**Background**

Integrators who build inspection, spraying and survey robots need a ready-made tracked base: an electric, skid-steered chassis that carries their equipment over grass, gravel and site rubble. They buy through dealers, who fit the payload and do the repairs. We are a small fabrication and machine shop and expect to sell 100 a year.

**Goals**

- Carry 40 kg, with its centre up to 100 mm above the mounting surface.
- Reach 1.2 m/s, and start and brake at 0.3 g on the level with that load.
- Climb, stop and hold on a 15 degree slope, loaded.
- Run for 3 hours of mixed driving per charge, on 48 V with 1,000 W of drive power.
- Press on soft ground with no more than 25 kPa (loaded weight over the flat track area).
- Feed the payload with 24 V at 3 A and a CAN bus.
- Have an emergency stop and a charging point that stay in reach with a payload fitted.
- Let a dealer change a track with hand tools, without opening the body.

**Constraints**

- No more than 650 mm wide, 800 mm long and 360 mm high, without payload.
- No more than 75 kg without payload.
- At least 60 mm of ground clearance.
- Sealed to IP54. It will drop off kerbs.
- Dealers' payload frames have M6 holes in two rows 300 mm apart, four to a row at 175 mm pitch. The top must take them.
- A dead robot is dragged clear backwards with up to 1,000 N.
- Works cost no more than €8,000, for a dealer price near €14,000.
- Tooling money is €5,000 in all, which excludes large moulds and dies. Two fitters do all the assembly.

The designer's answer:

**What the ground asks of the drives**

At the mass limit the loaded robot weighs 75 + 40 = 115 kg, or 1,130 N. I assume a rolling drag of a tenth of the weight. On 15 degrees the tracks must pull 290 + 110 = 400 N. A start at 0.3 g takes 340 + 110 = 450 N.

Turning on the spot is harder. If the end wheels carry everything and the rubber scrubs at 0.7, each track needs 0.7 x 1,130 x 137 / 456 = 240 N, plus 55 N of drag.

The sprocket has 12 pockets at 40 mm pitch, so the cords run at a radius of 76.4 mm. The turn then needs 295 N x 0.0764 m = 22.5 Nm. A 1.6 Nm motor through 20:1 at 90% gives 29 Nm rated and 58 Nm peak. At 3,000 rpm the speed is 150 / 60 x 0.48 m = 1.2 m/s.

**How much track to lay down**

Three road wheels a side at 137 mm pitch give a flat run of 274 mm. With a 100 mm track the pressure is 1,130 / (2 x 274 x 100) = 0.021 N/mm², or 21 kPa.

A fourth wheel would steady the robot on slopes, but one more pitch makes it 705 + 137 = 842 mm long, over the limit. The short run has its price. I estimate the loaded centre of mass 89 mm ahead of the rear wheels and 252 mm up, so the robot rears at 19 degrees. It must start gently uphill and back down slowly.

**Two drives in a narrow body**

Motors in line with the sprockets look simplest. Each is 146 mm long with its brake and encoder, so two take 292 mm of the 318 mm between the doublers. Even a body widened to the 650 mm limit would leave only 60 mm for each reducer. I use right-angle gearboxes instead, and the motors lie forward along the side walls.

The gearbox does not carry the sprocket. A C45 shaft runs in two 6205 bearings in an aluminium housing outside the wall. Peak pull plus track tension is 760 + 2 x 370 = 1,500 N. It acts 27.5 mm outside the outer bearing's middle, so the 25 mm shaft sees 41 Nm and 27 MPa. A 3 mm doubler makes the wall 6 mm thick there.

**Wheels that let the lugs through**

The track is guided by lugs 32 mm wide at the base. They run in a 36 mm gap between twin wheels, and a 30 mm swing arm fits in the same gap. An arm beside the track would leave the gap free for the lugs, but it would stand about 65 mm off the track's middle, and a 2.2 kN landing would twist it with 140 Nm. In the middle plane an evenly loaded pair doesn't twist it.

Each arm has its own coil-over shock, and each wheel can drop 6 mm and rise 24 mm, or 16 mm at the front, from its empty position. The track's front ramp pulls up on the first wheel, so the front springs are the stiffest.

**Posts on a thin wall**

For a kerb landing I put 2.2 kN, about twice the loaded weight, on one wheel. At ride height the arm's levers of 47.9 and 38.7 mm turn that into 2.7 kN on the shock's upper post. The load acts 63 mm from the wall, so the joint sees 170 Nm. At full bump the levers are 64 and 32 mm, which makes it 4.4 kN and 280 Nm. Once the landing has squeezed a 6 mm bump rubber to half its height, they are 66.1 and 28.9 mm, which makes it 5.03 kN and 317 Nm.

The post is 42CrMo4, 20 mm thick, with a 38 mm collar. Its weakest section is the 12 mm journal's root, at 5,030 N x 17 mm / 168 mm³ = 509 MPa, with a 0.5 mm radius against fatigue. Quenched and tempered, as it must be ordered, the steel yields at 650 MPa or more; the notch's life has to be worked out. An M10 10.9 bolt would clamp it with 38 kN and keep the collar closed up to 38 kN x (37² + 16.2²) / (8 x 37) mm = 209 Nm. At full bump that is only 1.65 kN at the wheel, so the full 2.2 kN could lift one edge of the collar. The bolt is therefore an M12 10.9: by stress area it clamps with 38 x 84.3 / 58 = 55 kN, good for 209 x 55 / 38 = 302 Nm, provided the seats stay free of paint. That is 8% above 280 Nm, but short of 317 Nm. The collar must therefore grow to 42 mm, which stays closed up to 55 kN x (41² + 16.2²) / (8 x 41) mm = 326 Nm. That is only 3% above 317 Nm on an assumed load, less than a torque wrench's scatter, so collar and tightening must be worked out again before release; the idler bracket's leg, 0.6 mm away, limits the collar. At the rear arms the bolt head clears the motor by 1 mm, which is to be checked. Inside, a 6 mm stringer is plug welded to the 3 mm wall round each post. The same post serves arms and shocks, twelve per robot.

**Holding the track tight**

The idler's carrier slides in acetal liners in a milled bracket. A 600 N spring in its tail pushes it forward. The upper run is level and the ramp stands at 55 degrees, so the track's tension is 600 / (1 + cos 55°) = 380 N, or about 370 N with a little friction in the slide.

Hard reversing raises the tension to about 370 + 760 = 1,130 N and pushes the idler back with 1.8 kN. A spring that could resist this would overload the track all day. Instead, a solid stem inside the spring stops the idler after 3 mm. I also allow 300 N sideways at the idler for steering.

**A box that keeps water out and heat in**

The payload frame fixes the lid: two rows of M6 screws 300 mm apart, with the seal inside them. This leads to a hull 330 mm wide. The lid is 2 mm steel with three ribs under it. Foam gaskets are squeezed down to the height of spacer rings, so the screws tighten on metal. The drive housings have lip seals and O-rings, and a membrane breather evens out the pressure.

The closed hull has no fan. The motor driver lies against the rear wall and the brake resistor on the belly, and the steel cools both. The battery holds 48 V x 20 Ah = 960 Wh, an average of 320 W over three hours. The hull is meant to shed the losses of that average, so 1,000 W is a short-time rating.

**Made without large tools**

A cast hull would need patterns or dies that the tooling money doesn't cover. Laser-cut, folded steel welds into a closed box in a jig: S355 for side walls, doublers, stringers, deck and lid, milder grades elsewhere. Arms and brackets are milled from 6061 and round parts are turned. The sprocket halves are machined nylon. Only the tyres need a mould, and a small one.

To save cost, one axle serves all eight hubs, and the bracket fits either side. Tracks, shocks, gearmotors, battery and all electrics but the controller board are bought.

**Power, stopping and cables**

The battery feeds the driver through a 40 A fuse and a contactor. The stop button sits on the rear slope, with the charging socket and clear of the lid. It makes the driver brake at once, and half a second later a safety relay opens the contactor and lets the motors' spring brakes close. Those hold 2 x 2 Nm x 20 / 0.0764 m = 1,050 N, against 290 N on the slope. All cables stay inside the hull, and none crosses a moving joint. CAN and 24 V leave through a socket in the left wall.

**Assembly, and changing a track**

The coated hull takes posts and brackets first, then the motor driver, gearmotors, shaft housings, idlers and arms with their inner wheels. The track slides on from the side, and the outer sprocket half and outer wheels close it in. Battery, electronics tray, control plate and lid follow.

To change a track, the dealer takes out the jack screw, pushes the idler back and removes the outer wheels, the outer sprocket half and the return roller. The lid stays shut.

**Against the brief**

The model below doesn't have the slope changes, the wider post collars and the display's seal called for in this text, and they hold up its release.

- Payload 40 kg: the frame's eight screws pass 400 / 8 = 50 N each to the rails; how rails and lid bend in a landing isn't shown yet and needs a sum. A hard kerb drop can overload a post's joint, so drops are to be tested, with the wider collars in.
- Speed 1.2 m/s: met at rated motor speed, with nothing to spare; to be tested on a low battery. Start and stop at 0.3 g: torque met, though it would rear at 89 / 252 = 0.35 g; grip to be tested.
- Slope 15 degrees: torque and holding met. The margin before rearing is only about 4 degrees. Stopping is missed in one case: a 0.3 g stop while backing down the slope would lift the nose. The road wheels, sprockets and rear wall must move back together on a longer track, by at most 274 / 2 - 89 = 48 mm, or the robot could tip forwards first; 705 + 22 + 48 = 775 mm still fits. The controller must sense the slope and limit speed and braking there, emergency stops included, so that the robot stands before the spring brakes close. How far to go with each has to be worked out.
- Three hours: to be tested. 48 V and 1,000 W: met by two 500 W motors, but not as continuous power; how long the closed hull can take it is to be measured.
- Ground pressure: met, 21 kPa against 25.
- Payload supply: CAN and 24 V met. Fuses last at 75% load, so a 3 A one would be good for only 2.25 A, and a 4 A one would let a faulty payload starve the 5 A converter, which also holds the brakes open. An electronic fuse on the controller board trips at 3.2 A instead. With the 1.5 A that the 2 A fuse carries for everything else, the converter gives at most 4.7 A. Long use at the full 3 A is to be tested.
- Stop and charging in reach: met, if the payload doesn't overhang the rear slope; whether any will is to be asked of the dealers.
- Track change: met in layout; to be tried with hand tools.
- Size: met, 556 x 705 x 321 mm with eye bolts and screw heads, against 650 x 800 x 360. Idlers run fully forward add 22 mm of length.
- Mass: the budget is 60 kg. Adding up the pieces gives nearer 68 kg, still under 75, but the longer hull and tracks will add to it; to be weighed.
- Clearance: met standing empty, 74 mm under the belly and 73 mm under the drive flanges, against 60; to be measured loaded. With the wheels at full bump only 50 mm is left for a moment, and 44 mm once the middle and rear rubbers are half squeezed, so a stone can strike the belly in a landing; ground clearance itself is quoted standing. Whether the 60 mm must hold then too is an open question to the buyer; if so, the belly must rise by 16 mm and the drives with their flanges by 17 mm.
- IP54: to be tested, once the clip-in display has a seal, which the model lacks.
- Payload holes: met, two rows 300 mm apart, four to a row at 175 mm pitch; thick frames need longer screws.
- Recovery pull: two M8 eye bolts share it, 500 N each; to be tested. Without power the brakes stay on, so the tracks skid, at about 0.7 x 1,130 = 790 N. A level pull on eyes 201 mm up would lift the loaded robot's nose sooner, at 1,130 x 89 / 201 = 500 N, until it sat back on the track under its sprockets. The eyes therefore sit 100 mm up, just inside the doublers' tabs, which keeps the nose down to 1,130 x 89 / 100 = 1,000 N. That leaves no margin, and an empty robot lifts sooner, so the pull is to be tried loaded and empty once the wheels have moved back.
- Cost: not costed. The folded hull, shared parts and bought running gear serve it, but quotes must confirm the €8,000 before release. Tooling: not costed; the tyre mould is the only mould, but the welding jig shares its €5,000.
- Two fitters, 100 a year: about two robots a week; the assembly hours are still to be added up.

Besides the posts' joints, the suspension has another weak spot. The front spring closes solid when its shock is 16.25 mm shorter than at ride height. A 6 mm bump rubber like the others' would be met at 15 mm, so a hard front landing would end on steel 1.25 mm later. The front rubber is 10 mm tall and is met at 11 mm, so it is squeezed to half its height, at 16 mm, before the spring closes. This costs the front wheels 8 mm of travel. The rubber is also slimmer, 16 mm across, so that it can bulge inside the coils. It has to carry about half of the landing by then, so its hardness is to be settled in the drop tests.

design.py (build123d, millimetres) builds the pieces and their assembly, and ends with product, the parts list, where each made piece names the folder of its shop programs. Its other words: bodies: what moves as one, the first standing still; joins: how the copies of a body hold; joints: a tree, each at 0 in the pose drawn; stops: copies that meet at the end of a range; loops: pins that close a linkage; couples: gears, screws, belts and cables; rolls: how it runs on the floor; springs: their two ends; cables: drawn only; order: each copy with the way it comes from, and how far; show: about six seconds of the product at work; along: threaded on before the wire is fixed; carries: the load of its use; yearly: how many are made in a year; spec: the ratings, loads, sizes and flows of such a product; drives: what moves each axis; tools: tool points with their payload. Part 1 of 3:

FILE: design.py
"""Medium tracked robot chassis: a welded steel hull between two rubber tracks, skid-steered by two 48 V gearmotors.

x points to the robot's right, y forward from the rear wall, z up from the floor. Pairs of numbers are (y, z).
"""
import math
from functools import cache

from build123d import *


def toward(start, length, angle):
    """The point at a length and an angle from start."""
    return (start[0] + length * math.cos(math.radians(angle)), start[1] + length * math.sin(math.radians(angle)))


def bearing_of(a, b):
    """The direction from a to b, in degrees."""
    return math.degrees(math.atan2(b[1] - a[1], b[0] - a[0]))


def grid(xs, ys):
    return [(x, y) for x in xs for y in ys]


def ring_of(circle, count, first=0):
    return [toward((0, 0), circle / 2, first + k * 360 / count) for k in range(count)]


def pair(spacing, middle=0):
    return (middle + spacing / 2, middle - spacing / 2)


SIDES = (1, -1)  # right, left
PITCH = {3: 0.5, 4: 0.7, 5: 0.8, 6: 1, 8: 1.25, 10: 1.5, 12: 1.75}  # ISO 261 coarse
CLEAR = {3: 3.4, 4: 4.5, 5: 5.5, 6: 6.6, 8: 9, 10: 11, 12: 13.5}  # ISO 273 medium
TAP_DRILL = {3: 2.5, 4: 3.3, 5: 4.2, 6: 5, 8: 6.8, 10: 8.5, 12: 10.2}
CLINCH = {4: (5.4, 7.9, 2), 5: (6.4, 8.7, 2), 6: (8.7, 11, 4)}  # hole, body, height
SUNK_HEAD = 8.96  # ISO 10642 M4

# ---------------------------------------------------------------- hull
sheet, bend_r = 2, 2
wall_t, deck_t = 3, 4
hull_w, hull_l = 330, 632
belly_z, hull_h = 74, 220
rear_h, slope_angle = 138, 45
nose_h, nose_angle = 101, 30
rear_return = 40  # the rear wall's share of the belly
wall_x = hull_w / 2
inner_x = wall_x - wall_t
doubler_x = inner_x - wall_t
floor_z = belly_z + sheet
deck_z = belly_z + hull_h
wall_z = deck_z - deck_t
rear_z = belly_z + rear_h
deck_y = (wall_z - rear_z) / math.tan(math.radians(slope_angle))
belly_l = hull_l - nose_h * math.tan(math.radians(nose_angle))
wall_outline = [(0, belly_z), (belly_l, belly_z), (hull_l, belly_z + nose_h), (hull_l, wall_z), (deck_y, wall_z), (0, rear_z)]
belly_line = [(rear_return, belly_z), *wall_outline[1:4]]
rear_line = [wall_outline[4], wall_outline[5], wall_outline[0], belly_line[0]]
tab_l, tab_zs, tab_play = 30, (108, 156), 0.2
doubler_outline = [(sheet, 78), (138, 78), (138, 178), (sheet, 178)]
stringer_t, plug_hole, plug_circle = 6, 8, 48
stringer_outline = [(156, 144), (215, 144), (255, 94), (578, 94), (594, 124), (594, 152), (514, 228), (370, 228), (350, 208), (290, 208), (265, 250), (225, 250), (200, 210), (156, 210)]
stringer_windows = [(246, 174, 44), (362, 132, 50), (495, 128, 50)]  # y, z, diameter
eye_x, eye_z = 145, 100  # low, so that a pull doesn't lift the nose, and clear of the doublers' tabs
eye_block, eye_thread = (24, 15, 24), 16  # across, high, long
driver_screws = grid(pair(180), pair(88, 134.5))  # x, z
cross_ys, cross_w, cross_h = (362, 548), 40, 16
cross_line = [(cross_w / 2, 0), (cross_w / 2, cross_h), (-cross_w / 2, cross_h), (-cross_w / 2, 0)]

# ---------------------------------------------------------------- lid
lid_w, lid_h = 322, 19
lid_l = hull_l - deck_y
lid_y = deck_y + lid_l / 2
lid_z = deck_z + lid_h
lid_gap = 0.2
lid_screw_x, lid_screw_pitch = 150, 175
lid_screw_ys = [(k - 1.5) * lid_screw_pitch for k in range(4)]
lid_screws = grid(pair(2 * lid_screw_x), lid_screw_ys) + grid([0], pair(3 * lid_screw_pitch))
lid_gasket_t, lid_gasket_fitted = 3, 2
limiter_d = 10  # rings in both gaskets, on which the screws tighten
rail_h, rail_w, rail_screw = lid_h - sheet - lid_gasket_fitted, 22, 14
rail_line = [(0, 0), (0, rail_h), (-rail_w, rail_h)]
hatch_w, hatch_l = 2 * (lid_screw_x - rail_screw), 3 * lid_screw_pitch - 2 * rail_screw
rail_l = hatch_l + 2 * rail_w
deck_ledge = 3
rib_ys, rib_l = (-140, 0, 140), hatch_w - 4

# ---------------------------------------------------------------- control plate
plate_w, plate_h, plate_r, plate_up = 218, 63, 4, 56.5
plate_screws = grid((-102, 0, 102), pair(48))
plate_gasket_t, plate_gasket_fitted = 1.5, 1
plate_window, blind_thread = (186, 34, 5), 7
display_x, socket_x, button_x, stop_x = -54, 2.5, 43.5, 77.5
display_face, display_cutout = (60.5, 33.5), (58, 29)
socket_hole, socket_screws = 20.2, 34
switch_hole = 22.3  # IEC 60947-5-1 panel hole
cap_hinge = (13.5, 13)  # up the plate, above it
stop_travel = 4

# ---------------------------------------------------------------- track and its wheels
track_x, track_w, track_bars = 228, 100, 38
track_pitch, cord_depth, belt_t = 40, 3, 5.5
bar_root, bar_w, bar_h = 21, 18.5, 8
block_w, block_h, block_end = 9, 7, 5.5
notch_pitch, notch_floor, notch_top = 25, 10, 14.5
groove_w, groove_depth, groove_pitch = 1, 0.8, 3.7
lug_base, lug_tip, lug_h = (32, 20), (27, 8), 14  # across, along
track_t = belt_t + bar_h + block_h
sprocket_at, sprocket_teeth, sprocket_phase = (87, 118), 12, 162.5
sprocket_d = round(sprocket_teeth * track_pitch / math.pi - 2 * cord_depth, 1)
idler_at, idler_d = (590, 197), 120
roller_at, roller_d = (245, 227), 60
wheel_d, wheel_first, wheel_pitch = 110, 510, 137
wheel_ats = [(wheel_first - k * wheel_pitch, track_t + wheel_d / 2) for k in range(3)]
twin_w, twin_gap = 86, 36
disc_w = (twin_w - twin_gap) / 2
track_wheels = [(sprocket_at, sprocket_d), (roller_at, roller_d), (idler_at, idler_d), (wheel_ats[0], wheel_d), (wheel_ats[-1], wheel_d)]
reach = track_x - wall_x  # from the wall to the track's middle plane

# ---------------------------------------------------------------- suspension
arm_t, arm_l, arm_angle, arm_eye = 30, 69, 46, (31, 9)  # the eye lies along and across the arm from the wheel's axis
arm_pivot, arm_nose = (arm_l, 0), (arm_l + 24, 9)  # the nose is a ramp for the lugs when a kerb presses the track in
arm_hub_r, arm_pivot_r, arm_nose_r, arm_tab_t, arm_relief_r, arm_relief_turn = 21, 12, 5, 10, 10, 28
shock_open, shock_stroke, shock_sag, shock_angle = 100, 20, 5, 130  # a wheel drops 6 and rises 24, at the front 16, from where the empty robot stands
shock_l, shock_bump = shock_open - shock_sag, shock_stroke - shock_sag
front_bump, front_bump_d = 11, 16  # the front spring closes solid at 16.25, when this rubber is half squeezed
spring_from, spring_l, spring_d = 28, 52, 32
# The front spring also holds the track's pull, 1.24 times its tension; the rear one carries the drives.
shock_springs = {"Front shock spring": (5.5, 6.5), "Middle shock spring": (4, 8), "Shock spring": (4.5, 7)}  # wire, turns with the closed ends
damper_from, damper_end, piston_t, rebound_t, fork_w, pin_d = 49, 3, 3, 2, 22, 8  # the piston clears the bore's end until the bump rubber is half squeezed
piston_z = damper_from + damper_end + shock_sag + rebound_t
pivot_ats = [toward(at, arm_l, arm_angle) for at in wheel_ats]
eye_ats = [toward(at, math.hypot(*arm_eye), arm_angle + bearing_of((0, 0), arm_eye)) for at in wheel_ats]
shock_ats = [toward(eye, shock_l, shock_angle) for eye in eye_ats]
wheel_bearing, small_bearing = (15, 35, 11), (12, 28, 8)  # 6202-2RS in the hubs, 6001-2RS in the rollers
seat_loose, seat_tight, nylon_tight, journal_tight = 0.01, 0.015, 0.08, 0.01  # only the ring that turns is tight: H7 in hubs and housings, N7 in the rollers, m5 on shafts
hub_w, hub_float, hub_land, axle_collar_d, wheel_shoulder, small_shoulder = 48, 0.1, 30, 19, 19.5, 16.5
wheel_seat, axle_collar = wheel_bearing[1] + seat_loose, hub_w / 2 - wheel_bearing[2]
bush_tight = 0.04  # sold as s7
bush = (12, 16, 16, 22, 2)  # ISO 2795 flanged: bore, outside, length, flange, its thickness
eye_bush_d = 10  # ISO 3547 wrapped bush for the shock's pin, as long as the tab is thick
pivot_w = arm_t + 2 * bush[4]
pilot_d, pilot_l, pilot_hole = 16, wall_t - 0.5, 16.2
post_d, collar_d, collar_t = 20, 38, 4
wall_thread, roller_thread, journal_thread = (12, 25), (8, 20), 15  # size and depth at the wall; depth of the M6
post_flats, roller_flats = (17, 26, 40), (14, 7, 18)  # for a spanner: across, from, to
post_foot = [(0, -pilot_l), (pilot_d, -pilot_l, 0.5), (pilot_d, 0), (collar_d, 0, 0.5), (collar_d, collar_t, 1)]
post_end = reach + pivot_w / 2 + 0.4
journal_root, root_r = (11.95, reach - pivot_w / 2), 0.5  # the chamfers of bush and shock eye clear the radius
post_profile = [*post_foot, (post_d, collar_t), (post_d, journal_root[1], 0.5), journal_root, (journal_root[0], post_end, 0.5), (0, post_end)]
roller_post_end = reach + twin_w / 2 - 0.5
roller_post_profile = [*post_foot, (small_shoulder, collar_t), (small_shoulder, reach - twin_w / 2, 0.3), (11.98, reach - twin_w / 2), (11.98, roller_post_end, 0.5), (0, roller_post_end)]
axle_half, axle_seat, axle_step = twin_w / 2 - 0.5, wheel_bearing[0] + journal_tight, hub_w / 2 - 0.2
axle_steps = [(11.97, axle_half, 0.5), (11.97, axle_step), (axle_seat, axle_step, 0.5), (axle_seat, axle_collar), (axle_collar_d, axle_collar, 0.3)]
axle_profile = [(0, axle_half), *axle_steps, *[(s[0], -s[1], *s[2:]) for s in reversed(axle_steps)], (0, -axle_half)][::-1]
cap_d, cap_t = 28, 3
cap_profile = [(CLEAR[6], 0), (small_shoulder, 0), (small_shoulder, 0.5), (cap_d, 0.5), (cap_d, cap_t, 0.8), (CLEAR[6], cap_t)]
pin_groove = (fork_w / 2 + 0.2, fork_w / 2 + 0.95)  # DIN 6799 size 6
pin_profile = [(0, -fork_w / 2 - 2.5), (12, -fork_w / 2 - 2.5, 0.5), (12, -fork_w / 2), (7.95, -fork_w / 2), (7.95, pin_groove[0]), (6, pin_groove[0]), (6, pin_groove[1]), (7.95, pin_groove[1]), (7.95, fork_w / 2 + 3, 0.5), (0, fork_w / 2 + 3)]

# Wheels lie with z = 0 in the track's middle plane.
tyre_t = 4
rim_d = wheel_d - 2 * tyre_t
rim_grooves, rim_groove_d = [(z - 2, z + 2) for z in pair(13, (twin_w + twin_gap) / 4)], rim_d - 2  # they key the tyre on
wheel_recess, wheel_relief = 2 * arm_hub_r + 3, 1.5  # each wheel reaches over the hub and shields its bearing
wheel_boss, wheel_hole = 30, 16
wheel_dish, idler_dish = ((54, 13), (rim_d - 8, 20)), ((60, 9), (idler_d - 20, 18))  # diameter and depth of two steps
wheel_profile = [(12, hub_w / 2, 0.3), (wheel_recess, hub_w / 2), (wheel_recess, twin_gap / 2, 0.5), (rim_d, twin_gap / 2), (rim_d, twin_w / 2), (12, twin_w / 2, 0.3)]
sleeve_d, sleeve_collar_d, sleeve_collar = small_shoulder + nylon_tight, 24, (hub_w / 2 + 1, hub_w / 2 + 3)  # the idler wheel lies between this collar and the hub cap
idler_profile = [(small_shoulder, sleeve_collar[1], 0.5), (wheel_recess, sleeve_collar[1]), (wheel_recess, twin_gap / 2, 0.5), (idler_d, twin_gap / 2, 2), (idler_d, twin_w / 2, 2), (small_shoulder, twin_w / 2, 0.5)]
sleeve_profile = [(12, hub_w / 2, 0.3), (wheel_shoulder, hub_w / 2), (wheel_shoulder, sleeve_collar[0]), (sleeve_collar_d, sleeve_collar[0], 0.5), (sleeve_collar_d, sleeve_collar[1]),
                  (sleeve_d, sleeve_collar[1]), (sleeve_d, twin_w / 2, 0.5), (12, twin_w / 2, 0.3)]
roller_waist, roller_bore, roller_float, waist_chamfer = 28, 20, 0.2, 1  # the spacer sets the bearings apart, and the shoulders stand clear of them
roller_seat, roller_seat_d = twin_w / 2 - small_bearing[2], small_bearing[1] - seat_tight
roller_half = [(roller_bore, roller_seat - roller_float), (roller_seat_d, roller_seat - roller_float), (roller_seat_d, twin_w / 2, 0.5), (roller_d, twin_w / 2, 1.5),
               (roller_d, twin_gap / 2, waist_chamfer), (roller_waist, twin_gap / 2)]
roller_profile = [*[(p[0], -p[1], *p[2:]) for p in roller_half], *reversed(roller_half)]
spacer_profile = [(12.5, -roller_seat), (16, -roller_seat, 0.3), (16, roller_seat, 0.3), (12.5, roller_seat)]

# ---------------------------------------------------------------- tensioner, from the idler's axis
# A spring in the carrier's tail keeps 370 N in the track, and 240 N with all wheels up. The jack screw sets it.
tension_back, tension_on = 3, 22  # back to the spring seat's stem, on to the heel; with the jack screw out a hand pushes it 14 back
tail_up, tail_h, tail_l, heel_w, heel_t = 8, 26, 190, 35, 6
tail_bore, tail_bore_l, drain_d = 21, 122, 4
idler_spring = {"wire": 3.2, "outer": 20, "active_coils": 17, "free_length": 121, "fitted_length": 76}  # 13 N/mm, 600 N
spring_front = tail_bore_l - tail_l
spring_back = spring_front - idler_spring["fitted_length"]
drain_at = (spring_front - 3, 0)
seat_t, seat_socket, stem_d, stem_centre, stem_l = 18, (10.2, 10), 12, 5, idler_spring["fitted_length"] - tension_back
seat_floor = seat_socket[1] - seat_t
seat_profile = [(0, seat_floor), (seat_socket[0], seat_floor), (seat_socket[0], -seat_t, 0.5), (idler_spring["outer"], -seat_t, 0.5), (idler_spring["outer"], 0), (stem_d, 0), (stem_d, stem_l, 1), (stem_centre, stem_l), (0, stem_l - stem_centre / 2 / math.tan(math.radians(30)))]
jack_size, jack_l = 10, 90
bracket_from, bracket_to, bracket_h, lug_t, back_t = -220, -76, 46, 14, 6
bracket_bolt_ys, leg_l, arch_r = (-205, -90), 30, 9
way_w, way_depth, way_r = tail_h + 4, arm_t + 6, 6.5
way_z, way_top, lug_to = reach - way_depth / 2, reach + way_depth / 2, bracket_from + lug_t
tension_z, jack_out = idler_at[1] + tail_up, spring_back - seat_t - lug_to
notch_y, notch_l = round(shock_ats[0][0] - idler_at[0]), 28  # room for the front shock's eye
liner_from, liner_play = heel_t - tail_l + tension_on, 0.2
peg_y, peg_d, peg_l, peg_hole = -150, 12, 3.5, 12.2
cover_t, cover_h, cover_thread, cover_screws = 4, 50, 10, grid((-213, peg_y, -94), pair((bracket_h + way_w) / 2))
skid_y, skid_l, skid_w, skid_t = (bracket_from + bracket_to) / 2, bracket_to - bracket_from + 6, lug_base[0], 6
skid_ramp, skid_angle, skid_r, skid_screws, skid_sink = 24, 20, 12, pair(100), 1
skid_line = [toward((-skid_l / 2, 0), skid_ramp, 180 + skid_angle), (-skid_l / 2, 0), (skid_l / 2, 0), toward((skid_l / 2, 0), skid_ramp, -skid_angle)]

# ---------------------------------------------------------------- drive, z outward from the side wall's face
big_bearing = (25, 52, 15)  # 6205-2RS
big_seat, shaft_seat = big_bearing[1] + seat_loose, big_bearing[0] + journal_tight
flange_d, flange_t, flange_circle = 90, 11, 75
flange_screws = ring_of(flange_circle, 4, 45)
housing_d, housing_l, housing_pilot, housing_pilot_l, drive_hole = 62, 52, 58, pilot_l, 58.3
spigot_d, spigot_l, spigot_hole = 51.95, 6.5, 52.4  # the gearbox's spigot rests in the doubler and centres the housing
holding_screws, holding_pocket = [toward((0, 0), 38, s * 65) for s in SIDES], (8, 4.5)  # they hold the gearmotor without the housing
bearing_zs = (3, 28)
seat_end = bearing_zs[1] + big_bearing[2]
circlip_groove = (55, bearing_zs[0] - 2.15, bearing_zs[0])  # DIN 472 size 52
seal = (32, 47, 7)  # DIN 3760
o_ring, o_groove = (60, 2), (2.7, 1.5)  # ISO 3601 bore, cord; groove width, depth
housing_profile = [(big_seat, -housing_pilot_l, 0.5), (housing_pilot, -housing_pilot_l, 0.5), (housing_pilot, 0), (flange_d, 0, 0.5), (flange_d, flange_t, 1), (housing_d, flange_t), (housing_d, housing_l, 1),
                   (seal[1], housing_l, 0.7), (seal[1], housing_l - seal[2]), (44, housing_l - seal[2]), (44, seat_end), (big_seat, seat_end)]
hub_from, hub_l, hub_d, hub_flange_d, hub_flange_t = housing_l + 1, 36, 42, 100, 6
hub_holes = ring_of(84, sprocket_teeth, 180 / sprocket_teeth)  # one under each tooth; the halves take them in turn
hub_bolts = hub_holes[::2]
hub_profile = [(25, hub_from, 0.5), (hub_d, hub_from, 0.5), (hub_d, reach - hub_flange_t / 2), (hub_flange_d - 0.1, reach - hub_flange_t / 2, 0.5), (hub_flange_d - 0.1, reach + hub_flange_t / 2, 0.5),
               (hub_d, reach + hub_flange_t / 2), (hub_d, hub_from + hub_l, 0.5), (25, hub_from + hub_l, 0.5)]
seal_sleeve_profile = [(25, seat_end, 0.3), (seal[0], seat_end, 0.7), (seal[0], hub_from, 0.7), (25, hub_from, 0.3)]
shaft_from, shaft_to, shaft_thread = -51, hub_from + hub_l - 1, 22
shaft_profile = [(0, shaft_from), (19.98, shaft_from, 1), (19.98, 0), (shaft_seat, 0, 0.5), (shaft_seat, bearing_zs[0] + big_bearing[2]), (31, bearing_zs[0] + big_bearing[2], 0.5), (31, bearing_zs[1], 0.5),
                 (shaft_seat, bearing_zs[1]), (shaft_seat, seat_end), (24.98, seat_end), (24.98, shaft_to, 1), (0, shaft_to)]
gear_key = (6, 6, 36, -28, 10 - 3.5)  # DIN 6885 A: width, height, length; its middle and its floor
hub_key = (8, 7, 28, 70, 12.5 - 4)
motor_key = (6, 6, 25, -20, 9.5 - 3.5)
hub_keyway = 12.5 + 3.3
shaft_cap_t = 4
shaft_cap_profile = [(CLEAR[8], 0), (38, 0, 0.3), (38, shaft_cap_t, 1), (CLEAR[8], shaft_cap_t)]
sprocket_bore, sprocket_dish, sprocket_web = 66, 128, 16
sprocket_profile = [(sprocket_bore, hub_flange_t / 2), (hub_flange_d, hub_flange_t / 2), (hub_flange_d, 0, 0.5), (sprocket_d, 0), (sprocket_d, twin_w / 2, 2), (sprocket_dish, twin_w / 2, 1), (sprocket_dish, sprocket_web), (sprocket_bore, sprocket_web, 0.5)]
pocket_mouth, pocket_floor, pocket_depth, pocket_r = 22, 16, 20, 3.5  # a lug's tip rolls in 1.2 clear of the flanks
gear_face, gear_ratio, gear_frame = -2 * wall_t, 20, 80
motor_x, motor_face = 105, 102  # the motor's axis, and its flange ahead of the sprocket's
motor_l, brake_l, encoder_l, motor_flange_t = 92, 34, 20, 10
motor_screws = ring_of(90, 4, 45)  # 80 mm servo frame
motor_nm, motor_rpm, gear_efficiency = 1.6, 3000, 0.9

# ---------------------------------------------------------------- battery and electrics, as (x, y)
battery = (260, 170, 130)  # 48 V 20 Ah
battery_y = sum(cross_ys) / 2
battery_z = floor_z + cross_h + sheet
strap_xs, strap_w, strap_screw_y, strap_foot, pad_t, pad_fitted = pair(120), 30, 101, 111, 3, 2
strap_y, strap_h = battery[1] / 2 + 0.3, battery[2] + pad_fitted
strap_line = [(-strap_foot, 0), (-strap_y, 0), (-strap_y, strap_h), (strap_y, strap_h), (strap_y, 0), (strap_foot, 0)]
strap_screws = grid(strap_xs, pair(2 * strap_screw_y))
pan_x, pan_h = battery[0] / 2 + sheet + 0.3, 25
pan_line = [(-pan_x, pan_h), (-pan_x, 0), (pan_x, 0), (pan_x, pan_h)]
pillars, pillar_l = grid(pair(60), (150, 232)) + grid(pair(60), [326]), 120
tray_w, tray_from, tray_to, tray_lip = 264, 128, 340, 14
tray_z = floor_z + pillar_l + sheet
tray_line = [(tray_to, -tray_lip), (tray_to, 0), (tray_from, 0), (tray_from, -tray_lip)]
driver = (190, 38, 100)
fuse_ats = [(114, 282), (76, 282), (12, 282)]  # main, control, charge
contactor_at, resistor_at, converter_at, terminals_at, receiver_at = (104, 180), (62, 196), (-96, 180), (0, 172), (-14, 212)
fuse_ears, contactor_ears, resistor_ears, converter_ears = grid([0], pair(80)), grid([0], pair(58)), grid([0], pair(52)), grid([0], pair(72))
relay_at, diode_at, diode_ears = (50, 282), (43, 206), grid([0], pair(30))
terminal_ears, receiver_ears, ear_t = grid(pair(96), [0]), grid(pair(58), [0]), 3
terminal_ways = [-35, -21, -7, 7, 21, 35]  # three switched plus, three minus
tray_screws = [(x + u, y + v) for (x, y), ears in [*[(at, fuse_ears) for at in fuse_ats], (contactor_at, contactor_ears), (resistor_at, resistor_ears), (converter_at, converter_ears),
                                                   (terminals_at, terminal_ears), (receiver_at, receiver_ears), (relay_at, fuse_ears), (diode_at, diode_ears)] for u, v in ears]
dump, dump_y, dump_ears = (40, 185, 20), 220, grid([0], pair(200))  # the brake resistor lies on the belly, which cools it
floor_studs = pillars + [(x, dump_y + y) for x, y in dump_ears]
board, board_at, board_r, standoff_l = (110, 76, 1.6), (-68, 279), 3, 10
board_holes, board_hole, standoff_d = grid(pair(100), pair(66)), 3.2, 4.2
board_z = tray_z - sheet + standoff_l
board_plugs = {"supply": (-38, -30), "stop": (-23, -30), "can": (-4, -30), "radio": (12, -30), "coil": (27, -30), "charger": (40, -30),
               "left brake": (-30, 30), "payload": (-8, 30), "right brake": (14, 30), "precharge": (36, 30)}
aerial_at, aerial_hole = (160, 272), 10.5  # y, z, above the track
port_at, port_d, port_hole = (122, 268), 16, 16.2  # payload socket on the left, breather on the right


# ================================================================ shared features
def rod(d, z0, z1, at=(0, 0), mode=Mode.ADD):
    with Locations((*at, (z0 + z1) / 2)):
        Cylinder(d / 2, abs(z1 - z0), mode=mode)


def bore(d, z0, z1, at=(0, 0)):
    rod(d, z0, z1, at, Mode.SUBTRACT)


def block(w, l, z0, z1, at=(0, 0), mode=Mode.ADD):
    with Locations((*at, (z0 + z1) / 2)):
        Box(w, l, abs(z1 - z0), mode=mode)


def hexagon(flats, z0, z1, mode=Mode.ADD):
    with BuildSketch(Plane.XY.offset(z0)) as s:
        RegularPolygon(flats / 2, 6, major_radius=False)
    extrude(s.sketch, z1 - z0, mode=mode)


def gland(d, length, end, way):
    """A cable entry that ends at a point and faces one way."""
    with Locations(Plane(origin=end, z_dir=way)):
        rod(d, -length, 0)


def corners(profile):
    """A turned profile (diameter, z, chamfer) with its chamfers written out, as (radius, z)."""
    points, out = [Vector(p[0] / 2, p[1]) for p in profile], []
    for k, (p, row) in enumerate(zip(points, profile)):
        beside = (points[k - 1], points[(k + 1) % len(points)])
        out += [p + (q - p).normalized() * row[2] for q in beside] if len(row) > 2 else [p]
    return [(p.X, p.Y) for p in out]


def turned(profile, mode=Mode.ADD):
    with BuildSketch(Plane.XZ) as s:
        Polygon(*corners(profile), align=None)
    revolve(s.sketch, Axis.Z, mode=mode)


def drill_depth(size, depth):
    return depth + 3 * PITCH[size]


def tapped(size, depth, at, way):
    """A blind tapped hole from a point, along a way."""
    with BuildPart(mode=Mode.PRIVATE) as hole:
        deep, core = drill_depth(size, depth), TAP_DRILL[size]
        turned([(0, 0), (size, 0), (size, depth), (core, depth), (core, deep), (0, deep + 0.18 * core)])
    add(Plane(origin=at, z_dir=way) * hole.part, mode=Mode.SUBTRACT)


def folded(line, plane, t=sheet, r=bend_r):
    """The section of a folded sheet whose one face follows the line; the sheet lies to its left."""
    points = [Vector(p) for p in line]
    ways = [(b - a).normalized() for a, b in zip(points, points[1:])]
    lefts = [Vector(-w.Y, w.X) for w in ways]
    far = [p + (a + b) * (t / (1 + a.dot(b))) for p, a, b in zip(points, lefts[:1] + lefts, lefts + lefts[-1:])]
    with BuildSketch() as s:
        Polygon(*points, *reversed(far), align=None)
        for p, q, a, b in zip(points[1:], far[1:], ways, ways[1:]):
            outer, inner = (p, q) if a.cross(b).Z > 0 else (q, p)
            fillet(s.vertices().sort_by_distance(inner)[0], r)
            fillet(s.vertices().sort_by_distance(outer)[0], r + t)
    return plane * s.sketch


def belt_runs(wheels):
    """For wheels taken clockwise, the outward normal of the straight from each one to the next."""
    return [bearing_of(a, b) + math.degrees(math.acos((d - e) / 2 / math.dist(a, b))) for (a, d), (b, e) in zip(wheels, wheels[1:] + wheels[:1])]


def wrapped(wheels, grow=0):
    """The face that a band round the wheels encloses."""
    normals = belt_runs(wheels)
    with BuildSketch() as s:
        with BuildLine():
            for k, (centre, d) in enumerate(wheels):
                on, off, (ahead, e) = normals[k - 1], normals[k], wheels[(k + 1) % len(wheels)]
                ThreePointArc(*[toward(centre, d / 2 + grow, on - f * ((on - off) % 360)) for f in (0, 0.5, 1)])
                Line(toward(centre, d / 2 + grow, off), toward(ahead, e / 2 + grow, off))
        make_face()
    return s.sketch


def swing_at(stroke):
    """How far an arm has swung up when its shock is shorter than drawn by a stroke."""
    a, b = math.dist(pivot_ats[0], eye_ats[0]), math.dist(pivot_ats[0], shock_ats[0])
    drawn, now = [math.degrees(math.acos((a * a + b * b - c * c) / (2 * a * b))) for c in (shock_l, shock_l - stroke)]
    return round(drawn - now, 2)


slope = Plane(origin=(0, 0, rear_z), x_dir=(1, 0, 0), z_dir=(0, *toward((0, 0), 1, 90 + slope_angle))).location * Pos(0, plate_up)
plate_face = slope * Pos(0, 0, plate_gasket_fitted + sheet)
bracket_holes = [(idler_at[0] + y, tension_z) for y in bracket_bolt_ys]
wall_holes = [*pivot_ats, *shock_ats, *bracket_holes]


def holes(*rows):
    """Round holes in a sketch, each row a diameter and its places."""
    for d, places in rows:
        with Locations(*places):
            Circle(d / 2, mode=Mode.SUBTRACT)


def drive_holes(middle):
    """The holes that a side wall and its doubler share."""
    with Locations(sprocket_at):
        holes((middle, [(0, 0)]), (CLEAR[6], flange_screws), (CLEAR[4], holding_screws))


# ================================================================ hull
def make_side_wall():
    with BuildPart() as p:
        with BuildSketch():
            Polygon(*wall_outline, align=None)
            drive_holes(drive_hole)
            holes((pilot_hole, [*wall_holes, roller_at]), (aerial_hole, [aerial_at]), (port_hole, [port_at]))
        extrude(amount=wall_t)
    return p.part


def make_doubler():
    """Stiffens the wall under the drive; two tabs locate it in the rear wall."""
    with BuildPart() as p:
        with BuildSketch() as s:
            Polygon(*doubler_outline, align=None)
            fillet([v for v in s.vertices() if v.X > sheet + 1], 10)
            with Locations(*[(sheet, z) for z in tab_zs]):
                Rectangle(2 * sheet, tab_l)
            drive_holes(spigot_hole)
        extrude(amount=wall_t)
    return p.part


def make_stringer():
    """Takes the posts' bending, up to 317 Nm in a landing; plug welds round each post make it one plate with the wall."""
    with BuildPart() as p:
        with BuildSketch() as s:
            Polygon(*stringer_outline, align=None)
            fillet(s.vertices(), 10)
            holes((CLEAR[wall_thread[0]], wall_holes), (CLEAR[roller_thread[0]], [roller_at]))
            with Locations(*pivot_ats, *shock_ats):
                with PolarLocations(plug_circle / 2, 4, 45):
                    Circle(plug_hole / 2, mode=Mode.SUBTRACT)
            for y, z, d in stringer_windows:
                with Locations((y, z)):
                    Circle(d / 2, mode=Mode.SUBTRACT)
        extrude(amount=stringer_t)
    return p.part


def make_belly():
    with BuildPart() as p:
        extrude(folded(belly_line, Plane.YZ), inner_x, both=True)
        for at in floor_studs:
            bore(5, belly_z, floor_z, at)
    return p.part


def make_rear_wall():
    with BuildPart() as p:
        extrude(folded(rear_line, Plane.YZ), inner_x, both=True)
        with BuildSketch(Plane.XZ):
            with Locations(*driver_screws):
                Circle(CLEAR[4] / 2)
            with Locations(*grid(pair(2 * eye_x), [eye_z])):
                Circle(CLEAR[8] / 2)
            with Locations(*grid(pair(2 * inner_x), tab_zs)):
                Rectangle(2 * (wall_t + tab_play), tab_l + 2 * tab_play)
        extrude(amount=-sheet, mode=Mode.SUBTRACT)
        with BuildSketch(slope):
            RectangleRounded(*plate_window)
            with Locations(*plate_screws):
                Circle(CLINCH[6][0] / 2)
        extrude(amount=-sheet, mode=Mode.SUBTRACT)
    return p.part


def make_deck():
    with BuildPart() as p:
        with BuildSketch():
            Rectangle(hull_w, lid_l)
            RectangleRounded(hatch_w - 2 * deck_ledge, hatch_l - 2 * deck_ledge, 6, mode=Mode.SUBTRACT)
        extrude(amount=deck_t)
    return p.part


def rail(length, screws):
    """An angle of the rim under the lid; its flange points outward, so that the nuts stay outside the seal."""
    with BuildPart() as p:
        extrude(folded(rail_line, Plane.YZ), length / 2, both=True)
        for x in screws:
            bore(CLINCH[6][0], rail_h - sheet, rail_h, (x, -rail_screw))
    return p.part


def make_side_rail():
    return rail(rail_l, lid_screw_ys)


def make_end_rail():
    return rail(hatch_w, [0])


def make_cross_member():
    with BuildPart() as p:
        extrude(folded(cross_line, Plane.YZ), inner_x, both=True)
        for x in strap_xs:
            bore(CLINCH[5][0], cross_h - sheet, cross_h, (x, battery_y - strap_screw_y - cross_ys[0]))
    return p.part


def make_eye_block():
    with BuildPart() as p:
        block(*eye_block[:2], 0, eye_block[2], (doubler_x - eye_x - eye_block[0] / 2, 0))
        tapped(8, eye_thread, (0, 0, 0), (0, 0, 1))
    return p.part


def make_lid():
    """A tray with relieved corners: the side skirts run its full length, the end skirts fit between them."""
    outer = bend_r + sheet
    with BuildPart() as p:
        extrude(folded([(lid_w / 2, 0), (lid_w / 2, lid_h), (-lid_w / 2, lid_h), (-lid_w / 2, 0)], Plane.XZ), lid_l / 2 - outer, both=True)
        extrude(folded([(lid_l / 2, 0), (lid_l / 2, lid_h), (-lid_l / 2, lid_h), (-lid_l / 2, 0)], Plane.YZ), lid_w / 2 - outer, both=True)
        for x in pair(lid_w - sheet):
            block(sheet, lid_l, 0, lid_h - outer, (x, 0))
        for y in pair(lid_l - sheet):
            block(lid_w - 2 * (sheet + lid_gap), sheet, 0, lid_h - outer, (0, y))
        for at in lid_screws:
            bore(CLEAR[6], lid_h - sheet, lid_h, at)
    return p.part


def make_lid_rib():
    """A channel welded under the lid, which carries the payload."""
    with BuildPart() as p:
        extrude(folded(cross_line, Plane.YZ), rib_l / 2, both=True)
    return p.part


def make_lid_gasket():
    with BuildPart() as p:
        with BuildSketch():
            RectangleRounded(hatch_w + 2 * rail_w - 2, rail_l - 2, 3)
            RectangleRounded(hatch_w + 8, hatch_l + 8, 3, mode=Mode.SUBTRACT)
            with Locations(*lid_screws):
                Circle(limiter_d / 2, mode=Mode.SUBTRACT)
        extrude(amount=lid_gasket_t)
    return p.part


def make_control_plate():
    with BuildPart() as p:
        with BuildSketch():
            RectangleRounded(plate_w, plate_h, plate_r)
            with Locations((display_x, 0)):
                Rectangle(*display_cutout, mode=Mode.SUBTRACT)
            for d, places in [(CLEAR[6], plate_screws), (switch_hole, [(button_x, 0), (stop_x, 0)]), (socket_hole, [(socket_x, 0)]), (CLEAR[3], grid(pair(socket_screws, socket_x), [0]))]:
                with Locations(*places):
                    Circle(d / 2, mode=Mode.SUBTRACT)
        extrude(amount=sheet)
    return p.part


def make_plate_gasket():
    with BuildPart() as p:
        with BuildSketch():
            RectangleRounded(plate_w - 1, plate_h - 1, plate_r)
            RectangleRounded(*plate_window, mode=Mode.SUBTRACT)
            with Locations(*plate_screws):
                Circle(limiter_d / 2, mode=Mode.SUBTRACT)
        extrude(amount=plate_gasket_t)
    return p.part


def make_battery_tray():
    with BuildPart() as p:
        extrude(folded(pan_line, Plane.XZ), strap_foot, both=True)
        for at in strap_screws:
            bore(CLEAR[5], 0, sheet, at)
    return p.part


def make_battery_strap():
    with BuildPart() as p:
        extrude(folded(strap_line, Plane.YZ), strap_w / 2, both=True)
        for y in pair(2 * strap_screw_y):
            bore(CLEAR[5], 0, sheet, (0, y))
    return p.part


def make_battery_pad():
    with BuildPart() as p:
        with BuildSketch():
            RectangleRounded(strap_w - 2, battery[1] - 20, 3)
        extrude(amount=pad_t)
    return p.part


def make_electronics_tray():
    with BuildPart() as p:
        extrude(folded(tray_line, Plane.YZ), tray_w / 2, both=True)
        with BuildSketch():
            for d, places in [(CLEAR[5], pillars), (CLINCH[4][0], tray_screws), (standoff_d, [(board_at[0] + x, board_at[1] + y) for x, y in board_holes])]:
                with Locations(*places):
                    Circle(d / 2)
        extrude(amount=-sheet, mode=Mode.SUBTRACT)
    return p.part


def make_controller_board():
    with BuildPart() as p:
        with BuildSketch():
            RectangleRounded(*board[:2], board_r)
            with Locations(*board_holes):
                Circle(board_hole / 2, mode=Mode.SUBTRACT)
        extrude(amount=board[2])
    return p.part


# ================================================================ track
def track_legs():
    """Each wrap and straight along the cords: its length, its wheel, and the normal at its start and its turn."""
    normals, legs = belt_runs(track_wheels), []
    for k, (centre, d) in enumerate(track_wheels):
        turn, (ahead, e) = (normals[k - 1] - normals[k]) % 360, track_wheels[(k + 1) % len(track_wheels)]
        legs.append((math.radians(turn) * (d / 2 + cord_depth), centre, d, normals[k - 1], turn))
        legs.append((math.dist(toward(centre, d / 2, normals[k]), toward(ahead, e / 2, normals[k])), centre, d, normals[k], 0))
    return legs


def on_track(pitches):
    """A place on the track's running face, so many pitches on from the sprocket's first pocket: y points outward."""
    legs = track_legs()
    length = sum(leg[0] for leg in legs)
    run = ((legs[0][3] - sprocket_phase) % 360 / legs[0][4] * legs[0][0] + pitches * length / track_bars) % length
    for size, centre, d, normal, turn in legs:
        if run <= size:
            normal -= turn * run / size
            return Location(toward(toward(centre, d / 2, normal), 0 if turn else run, normal - 90), normal - 90)
        run -= size


def tread_bar():
    """One pitch's bar with its four blocks, and the drive lug under it."""
    shoulder = belt_t + bar_h
    with BuildPart() as p:
        with BuildSketch():
            half = [(bar_root / 2, belt_t - 3), (bar_root / 2, belt_t), (bar_w / 2 + 0.3, belt_t + 2), (bar_w / 2, shoulder), (block_w / 2, track_t)]
            Polygon(*half, *[(-u, v) for u, v in reversed(half)], align=None)
        extrude(amount=track_w / 2, both=True)
        with BuildSketch(Plane.ZY):
            with Locations(*[(k * notch_pitch, 0) for k in (-1, 0, 1)]):
                Polygon((-notch_floor / 2, shoulder), (notch_floor / 2, shoulder), (notch_top / 2, track_t), (-notch_top / 2, track_t), align=None)
            for s in SIDES:
                Polygon(*[(s * track_w / 2, shoulder), (s * track_w / 2, track_t), (s * (track_w / 2 - block_end), track_t)][::s], align=None)
        extrude(amount=bar_root, both=True, mode=Mode.SUBTRACT)
    with BuildPart() as lug:
        for (across, along), depth in ((lug_base, -0.5), (lug_tip, lug_h)):
            with BuildSketch(Plane.XZ.offset(depth)):
                Rectangle(along, across)
        loft(ruled=True)
    return [p.part, lug.part]


def make_track():
    with BuildPart() as p:
        with BuildSketch():
            add(wrapped(track_wheels, belt_t))
            add(wrapped(track_wheels), mode=Mode.SUBTRACT)
            with Locations(*[on_track(k + 0.5 + g * groove_pitch / track_pitch) * Pos(0, belt_t) for k in range(track_bars) for g in (-1, 0, 1)]):
                Rectangle(groove_w, 2 * groove_depth, mode=Mode.SUBTRACT)
        extrude(amount=track_w / 2, both=True)
        for solid in tread_bar():
            with Locations(*[on_track(k) for k in range(track_bars)]):
                add(solid)
    return p.part


# ================================================================ drive
def make_bearing_housing():
    with BuildPart() as p:
        turned(housing_profile)
        bore(*circlip_groove)
        middle = sum(o_ring)
        turned([(middle - o_groove[0], 0), (middle + o_groove[0], 0), (middle + o_groove[0], o_groove[1]), (middle - o_groove[0], o_groove[1])], Mode.SUBTRACT)
        for at in flange_screws:
            bore(CLEAR[6], 0, flange_t, at)
        for at in holding_screws:
            bore(holding_pocket[0], 0, holding_pocket[1], at)
    return p.part


def key_shape(key, mode=Mode.ADD):
    """A parallel key, or its seat, on the +x side of the z axis."""
    width, height, length, middle, floor = key
    with BuildSketch(Plane.YZ.offset(floor)) as s:
        with Locations((0, middle)):
            SlotOverall(length, width, rotation=90)
    extrude(s.sketch, height, mode=mode)


def make_drive_shaft():
    with BuildPart() as p:
        turned(shaft_profile)
        key_shape(gear_key, Mode.SUBTRACT)
        key_shape(hub_key, Mode.SUBTRACT)
        tapped(8, shaft_thread, (0, 0, shaft_to), (0, 0, -1))
    return p.part


def plain_turned(profile):
    with BuildPart() as p:
        turned(profile)
    return p.part


def make_seal_sleeve():
    return plain_turned(seal_sleeve_profile)


def make_shaft_cap():
    return plain_turned(shaft_cap_profile)


def make_sprocket_hub():
    with BuildPart() as p:
        turned(hub_profile)
        block(hub_keyway, hub_key[0], hub_from, hub_from + hub_l, (hub_keyway / 2, 0), Mode.SUBTRACT)
        for at in hub_holes:
            bore(6, hub_from, hub_from + hub_l, at)
    return p.part


def lug_pocket():
    """The gap between two teeth, on the +x axis; it runs out past the rim."""
    rim, flare = sprocket_d / 2, (pocket_mouth - pocket_floor) / 2 / pocket_depth
    with BuildSketch() as s:
        Polygon((rim - pocket_depth, -pocket_floor / 2), (rim + 10, -pocket_mouth / 2 - 10 * flare), (rim + 10, pocket_mouth / 2 + 10 * flare), (rim - pocket_depth, pocket_floor / 2), align=None)
        fillet(s.vertices(), pocket_r)
    return s.sketch


def make_sprocket_half():
    """The belt rides on the drum; the pockets of two halves, face to face, take the lugs. Each opens into the dish, so that mud is pushed through."""
    with BuildPart() as p:
        turned(sprocket_profile)
        with BuildSketch():
            with PolarLocations(0, sprocket_teeth):
                add(lug_pocket())
            with Locations(*hub_bolts):
                Circle(CLEAR[6] / 2)
        extrude(amount=twin_gap / 2, mode=Mode.SUBTRACT)
    return p.part


# ================================================================ suspension, idlers, rollers
def post(profile, foot, flats):
    with BuildPart() as p:
        turned(profile)
        tapped(*foot, (0, 0, profile[0][1]), (0, 0, 1))
        tapped(6, journal_thread, (0, 0, profile[-1][1]), (0, 0, -1))
        for x in pair(flats[0] + post_d):
            block(post_d, post_d, *flats[1:], (x, 0), Mode.SUBTRACT)
    return p.part


def make_post():
    """Carries a swing arm, or a shock's upper eye. Its bolt, at 55 kN on bare metal, keeps the collar down to 300 Nm."""
    with BuildPart() as p:
        add(post(post_profile, wall_thread, post_flats))
        fillet([e for e in p.edges().filter_by(GeomType.CIRCLE) if abs(2 * e.radius - journal_root[0]) < 0.01 and abs(e.arc_center.Z - journal_root[1]) < 0.01], root_r)
    return p.part


def make_roller_post():
    return post(roller_post_profile, roller_thread, roller_flats)


def make_axle():
    with BuildPart() as p:
        turned(axle_profile)
        for s in SIDES:
            tapped(6, journal_thread, (0, 0, s * axle_half), (0, 0, -s))
    return p.part


def make_hub_cap():
    return plain_turned(cap_profile)


def make_shock_pin():
    return plain_turned(pin_profile)


def wheel_hub():
    """The hub of an arm or a carrier: two 6202 seats with a land between them."""
    half = [(hub_land, axle_collar - hub_float), (wheel_seat, axle_collar - hub_float), (wheel_seat, hub_w / 2 - 0.5), (wheel_seat + 1, hub_w / 2), (0, hub_w / 2)]
    rod(2 * arm_hub_r, -hub_w / 2, hub_w / 2)
    turned([*half, *[(d, -z) for d, z in reversed(half)]], Mode.SUBTRACT)


def arm_outline():
    return wrapped([((0, 0), 2 * arm_hub_r), (arm_nose, 2 * arm_nose_r), (arm_pivot, 2 * arm_pivot_r)])


def arm_relief():
    """Where the arm is thinned to a tab for the shock's fork."""
    with BuildSketch() as s:
        with Locations(Location(arm_eye, arm_relief_turn) * Pos(-arm_relief_r, -arm_relief_r)):
            RectangleRounded(30, 40, arm_relief_r, align=(Align.MIN, Align.MIN))
    return s.sketch


def make_swing_arm():
    with BuildPart() as p:
        extrude(arm_outline(), arm_t / 2, both=True, dir=(0, 0, 1))
        for s in SIDES:
            extrude(Pos(0, 0, s * arm_tab_t / 2) * arm_relief(), arm_t, dir=(0, 0, s), mode=Mode.SUBTRACT)
        wheel_hub()
        bore(bush[1], -arm_t, arm_t, arm_pivot)
        bore(eye_bush_d, -arm_t, arm_t, arm_eye)
        chamfer([e for e in p.edges().filter_by(GeomType.CIRCLE) if e.is_closed and round(2 * e.radius, 2) in (bush[1], eye_bush_d)], 0.5)
    return p.part


def carrier_outline():
    with BuildSketch() as s:
        Circle(arm_hub_r)
        with Locations((0, tail_up)):
            Rectangle(tail_l, tail_h, align=(Align.MAX, Align.CENTER))
        fillet(s.vertices().sort_by_distance((-arm_hub_r, tail_up - tail_h / 2))[0], 11)
    return s.sketch


def make_idler_carrier():
    """Its tail slides in the bracket and houses the spring; the heel keeps it in."""
    with BuildPart() as p:
        extrude(carrier_outline(), arm_t / 2, both=True, dir=(0, 0, 1))
        block(heel_t, tail_h, -heel_w / 2, heel_w / 2, (heel_t / 2 - tail_l, tail_up))
        wheel_hub()
        bore(drain_d, -arm_t, arm_t, drain_at)
        with Locations(Plane.YZ):
            bore(tail_bore, -tail_l, spring_front, (tail_up, 0))
    return p.part


def make_idler_spring():
    return make_ring(idler_spring["outer"] - 2 * idler_spring["wire"], idler_spring["outer"], idler_spring["fitted_length"])


def make_spring_seat():
    """Its stem guides the spring, and stops the idler when the drive pulls it back."""
    return plain_turned(seat_profile)


def bracket_arch():
    """The room between the bracket's legs; it runs out past the wall face."""
    with BuildSketch() as s:
        with Locations((sum(bracket_bolt_ys) / 2, way_z - back_t)):
            RectangleRounded(bracket_bolt_ys[1] - bracket_bolt_ys[0] - leg_l, way_z + 2 * arch_r, arch_r, align=(Align.CENTER, Align.MAX))
    return Plane.XZ * s.sketch


def bracket_way():
    with BuildSketch() as s:
        with Locations((lug_to, 0)):
            RectangleRounded(bracket_to - lug_to + 2 * way_r, way_w, way_r, align=(Align.MIN, Align.CENTER))
    return s.sketch


def guide_outline(height):
    """Bracket and cover, seen from the side."""
    with BuildSketch() as s:
        with Locations((bracket_from, 0)):
            Rectangle(bracket_to - bracket_from, height, align=(Align.MIN, Align.CENTER))
        with Locations(*grid([notch_y], pair(way_w + height))):
            Rectangle(notch_l, height, mode=Mode.SUBTRACT)
    return s.sketch


def make_tension_bracket():
    """A channel for the carrier on two legs, each with a pilot in the wall; the jack screw goes through its closed end."""
    with BuildPart() as p:
        extrude(guide_outline(bracket_h), way_top)
        extrude(bracket_arch(), bracket_h, both=True, mode=Mode.SUBTRACT)
        extrude(Pos(0, 0, way_z) * bracket_way(), way_depth, mode=Mode.SUBTRACT)
        bore(peg_hole, 0, way_z, (peg_y, 0))
        for y in bracket_bolt_ys:
            add(Pos(y, 0) * plain_turned([*post_foot[:3], (0, 0)]))
            tapped(*wall_thread, (y, 0, -pilot_l), (0, 0, 1))
        for at in cover_screws:
            tapped(4, cover_thread, (*at, way_top), (0, 0, -1))
        with Locations(Plane.YZ):
            bore(jack_size, bracket_from, lug_to, (0, reach))
        with Locations(Plane.XZ):
            for y in skid_screws:
                bore(4, -bracket_h, bracket_h, (skid_y + y, reach))
    return p.part


def make_guide_liner():
    """Half of the bearing round the carrier's tail; its peg sits in the bracket or the cover."""
    length, middle = bracket_to - liner_from, ((bracket_to + liner_from) / 2 - peg_y, 0)
    with BuildPart() as p:
        block(length, way_w, 0, way_depth / 2, middle)
        block(length, tail_h + liner_play, (way_depth - arm_t - liner_play) / 2, way_depth / 2, middle, Mode.SUBTRACT)
        turned([(0, -peg_l), (peg_d, -peg_l, 0.5), (peg_d, 0), (0, 0)])
    return p.part


def make_guide_cover():
    with BuildPart() as p:
        with BuildSketch():
            add(guide_outline(cover_h))
            holes((CLEAR[4], cover_screws), (peg_hole, [(peg_y, 0)]))
        extrude(amount=cover_t)
    return p.part


def make_skid():
    """Lies on the bracket, under the upper run: lugs that whip down ride over its ramps."""
    with BuildPart() as p:
        extrude(folded(skid_line, Plane.XY, skid_t, skid_r), skid_w / 2, both=True)
        for x in skid_screws:
            with Locations(Plane(origin=(x, skid_t, 0), z_dir=(0, 1, 0))):
                CounterSinkHole(CLEAR[4] / 2, SUNK_HEAD / 2 + skid_sink, skid_t, counter_sink_angle=90)
    return p.part


def dish_holes(dish):
    return ring_of((dish[0][0] + dish[1][0]) / 2, 6)


def dished(profile, dish):
    (cup_d, cup), (dish_d, deep), top = *dish, twin_w / 2
    with BuildPart() as p:
        turned(profile)
        turned([(wheel_boss, top), (wheel_boss, top - cup), (cup_d, top - cup), (cup_d, top - deep), (dish_d, top - deep), (dish_d, top)], Mode.SUBTRACT)
        for at in dish_holes(dish):
            bore(wheel_hole, 0, top, at)
    return p.part


def tyre_keys(mode):
    for low, high in rim_grooves:
        turned([(rim_groove_d, low), (rim_d, low), (rim_d, high), (rim_groove_d, high)], mode)


def make_road_wheel():
    with BuildPart() as p:
        add(dished(wheel_profile, wheel_dish))
        add(Pos(0, 0, hub_w / 2) * make_ring(wheel_shoulder, wheel_recess, wheel_relief), mode=Mode.SUBTRACT)
        tyre_keys(Mode.SUBTRACT)
    return p.part


def make_tyre():
    with BuildPart() as p:
        turned([(rim_d, twin_gap / 2), (wheel_d, twin_gap / 2, 1.5), (wheel_d, twin_w / 2, 1.5), (rim_d, twin_w / 2)])
        tyre_keys(Mode.ADD)
    return p.part


def make_idler_wheel():
    return dished(idler_profile, idler_dish)


def make_idler_sleeve():
    return plain_turned(sleeve_profile)


def make_return_roller():
    return plain_turned(roller_profile)

def make_roller_spacer():
    return plain_turned(spacer_profile)


# ================================================================ bought: shocks, z from the lower eye to the upper
def make_shock_body():
    seat = spring_from + spring_l
    with BuildPart() as p:
        turned([(8.1, damper_from), (18, damper_from, 0.5), (18, seat), (spring_d, seat, 0.5), (spring_d, seat + 3, 0.5), (14, seat + 3), (14, shock_l - 7), (0, shock_l - 7), (0, seat), (14.1, seat), (14.1, damper_from + damper_end), (8.1, damper_from + damper_end)])
        with Locations(Plane.YZ):
            rod(22, -pivot_w / 2, pivot_w / 2, (0, shock_l))
            bore(12, -pivot_w, pivot_w, (0, shock_l))
        chamfer([e for e in p.edges().filter_by(GeomType.CIRCLE) if abs(2 * e.radius - 12) < 0.01], root_r)
    return p.part


def make_shock_rod():
    """Fork, spring seat, rod and piston."""
    with BuildPart() as p:
        with BuildSketch(Plane.YZ):
            Circle(8.5)
            Rectangle(17, spring_from - 3, align=(Align.CENTER, Align.MIN))
            Circle(pin_d / 2, mode=Mode.SUBTRACT)
        extrude(amount=fork_w / 2, both=True)
        block(arm_tab_t + 0.4, 20, -10, spring_from - 7, mode=Mode.SUBTRACT)
        turned([(0, spring_from - 3), (spring_d, spring_from - 3, 0.5), (spring_d, spring_from, 0.5), (8, spring_from), (8, piston_z), (14, piston_z), (14, piston_z + piston_t), (0, piston_z + piston_t)])
    return p.part


def bump_stop(d, bump):
    top = damper_from - bump
    return plain_turned([(8, spring_from), (d, spring_from), (d, top, 2), (8, top)])


def make_front_bump_stop():
    """Taller than the others, to stop the wheel before the spring closes; slimmer, to bulge inside its coils."""
    return bump_stop(front_bump_d, front_bump)


def make_bump_stop():
    return bump_stop(20, shock_bump)


def make_rebound_stop():
    return plain_turned([(8, piston_z - rebound_t), (13, piston_z - rebound_t), (13, piston_z), (8, piston_z)])


def shock_spring(wire, turns):
    with BuildPart() as p:
        with BuildLine() as path:
            Helix((spring_l - wire) / (turns - 1), spring_l - wire, (spring_d - wire) / 2, center=(0, 0, wire / 2))
        with BuildSketch(Plane(origin=path.line @ 0, z_dir=path.line % 0)):
            Circle(wire / 2)
        sweep(path=path.line, is_frenet=True)
    return p.part


def make_front_shock_spring():
    return shock_spring(*shock_springs["Front shock spring"])


def make_middle_shock_spring():
    return shock_spring(*shock_springs["Middle shock spring"])


def make_shock_spring():
    return shock_spring(*shock_springs["Shock spring"])


# ================================================================ bought: gearmotor
gear_middle = motor_x - wall_x
motor_plugs = {"phases": (0, 30), "sensors": (17, motor_l + brake_l), "brake": (-18, motor_l + brake_l - 6)}  # across, along
plug_up = gear_frame / 2 + 9


def make_gearbox():
    """Bevel head with a planetary stage on +x; z as for the drive."""
    back, half = gear_middle - gear_frame / 2, gear_frame / 2
    with BuildPart() as p:
        with BuildSketch(Plane.XY.offset(back)):
            RectangleRounded(gear_frame, gear_frame, 8)
        extrude(amount=gear_face - back)
        turned([(0, gear_face), (spigot_d, gear_face), (spigot_d, gear_face + spigot_l, 0.7), (0, gear_face + spigot_l)])
        with BuildSketch(Plane.YZ.offset(motor_face)):
            with Locations((0, gear_middle)):
                RectangleRounded(gear_frame, gear_frame, 6)
        extrude(amount=-14)
        with Locations(Plane.YZ * Pos(0, gear_middle)):
            rod(74, half, motor_face - 14)
            bore(70, motor_face - 4, motor_face)
            bore(34.1, 29.9, motor_face - 4.9)
            bore(30.1, 29.9, motor_face)
            bore(24.1, 0, motor_face)
            for at in motor_screws:
                bore(6, motor_face - 14, motor_face, at)
        bore(35.1, back + 5, gear_face + 1.1)
        bore(30, back + 5, gear_face + spigot_l)
        for at in flange_screws:
            bore(6, gear_face - 16, gear_face, at)
        for at in holding_screws:
            bore(4, gear_face - 12, gear_face, at)
    return p.part


def make_gearbox_output():
    with BuildPart() as p:
        rod(35, gear_middle - gear_frame / 2 + 5.1, gear_face + 1)
        turned([(0, shaft_from - 5), (20, shaft_from - 5), (20, gear_face), (22, gear_face + 1), (0, gear_face + 1)], Mode.SUBTRACT)
        block(12.8, gear_key[0], shaft_from - 5, 0, (6.4, 0), Mode.SUBTRACT)
    return p.part


def make_gearbox_input():
    """Keyed hub, sun shaft and bevel pinion; z as for the motor."""
    with BuildPart() as p:
        turned([(0, 18.5 - motor_face), (17, 18.5 - motor_face), (24, 25 - motor_face), (24, 30 - motor_face), (34, 30 - motor_face), (34, -5), (19, -5), (19, -37), (0, -37)])
        block(12.3, motor_key[0], -37, 0, (6.15, 0), Mode.SUBTRACT)
    return p.part


def make_motor():
    """80 mm frame; z runs from the flange to the brake, y is up."""
    with BuildPart() as p:
        with BuildSketch():
            RectangleRounded(gear_frame, gear_frame, 6)
        extrude(amount=motor_flange_t)
        with BuildSketch() as s:
            Rectangle(gear_frame, gear_frame)
            chamfer(s.vertices(), 25)
        extrude(amount=motor_l)
        rod(69.95, -3, 0)
        x, z = motor_plugs["phases"]
        block(22, 18, z, z + 24, (x, plug_up))
        bore(19.1, -3, motor_l)
        bore(42, 12, motor_l - 8)
        for at in motor_screws:
            bore(CLEAR[6], 0, motor_flange_t, at)
    return p.part


def make_motor_rotor():
    with BuildPart() as p:
        turned([(0, -35), (19, -35, 1), (19, 12.1), (41, 12.1), (41, motor_l - 8.1), (19, motor_l - 8.1), (19, motor_l + brake_l + 10), (0, motor_l + brake_l + 10)])
        key_shape(motor_key)
    return p.part


def make_motor_brake():
    with BuildPart() as p:
        rod(gear_frame - 4, motor_l, motor_l + brake_l)
        x, z = motor_plugs["brake"]
        block(12, 26, z - 16, z, (x, plug_up - 7))
        bore(19.1, motor_l, motor_l + brake_l)
    return p.part


def make_motor_encoder():
    start = motor_l + brake_l
    with BuildPart() as p:
        turned([(19.1, start), (68, start), (68, start + encoder_l, 4), (0, start + encoder_l), (0, start + 11), (19.1, start + 11)])
        x, z = motor_plugs["sensors"]
        block(14, 38, z, z + 14, (x, plug_up - 12))
    return p.part


# ================================================================ bought: electrics
driver_z = driver_screws[0][1] / 2 + driver_screws[1][1] / 2
driver_face = sheet + driver[1]
driver_plugs = {"right phases": (76, 172, 14), "left phases": (-56, 172, 14), "right sensors": (56, 172, 10), "left sensors": (-76, 172, 10), "plus": (32, 170, 12), "minus": (14, 170, 12), "can": (-36, 172, 10), "dump": (-12, 104, 10)}  # x, z, diameter


def make_motor_driver():
    """Its aluminium base lies on the rear wall, which cools it."""
    with BuildPart() as p:
        block(driver[0], 10, driver_z - driver[2] / 2, driver_z + driver[2] / 2, (0, sheet + 5))
        block(driver[0] - 20, driver[1], driver_z - driver[2] / 2 + 2, driver_z + driver[2] / 2 - 2, (0, sheet + driver[1] / 2))
        for x, z, d in driver_plugs.values():
            gland(d, 8, (x, driver_face + 8, z), (0, 1, 0))
        with Locations(Plane.XZ):
            for at in driver_screws:
                bore(4, -sheet, -sheet - 10, at)
    return p.part


battery_plugs = {"plus": 114, "minus": 30, "control": 84, "charge": 12}  # x
battery_plug_y, battery_plug_up = 10 - battery[1] / 2, battery[2] + 8


def make_battery():
    with BuildPart() as p:
        block(*battery[:2], 0, battery[2])
        fillet(p.edges(), 3)
        for x in battery_plugs.values():
            block(14, 34, battery[2], battery[2] + 15, (x, battery_plug_y + 17))
    return p.part


def eared(w, l, ears):
    """The foot of a device, with its screw holes."""
    with BuildSketch() as s:
        RectangleRounded(w, l, 3)
        with Locations(*ears):
            Circle(CLEAR[4] / 2, mode=Mode.SUBTRACT)
    extrude(s.sketch, ear_t)


def make_fuse_holder():
    with BuildPart() as p:
        eared(22, 90, fuse_ears)
        block(22, 56, ear_t, 24)
        fillet(p.edges().group_by(Axis.Z)[-1], 3)
        for s in SIDES:
            gland(10, 4, (0, s * 32, 14), (0, s, 0))
    return p.part
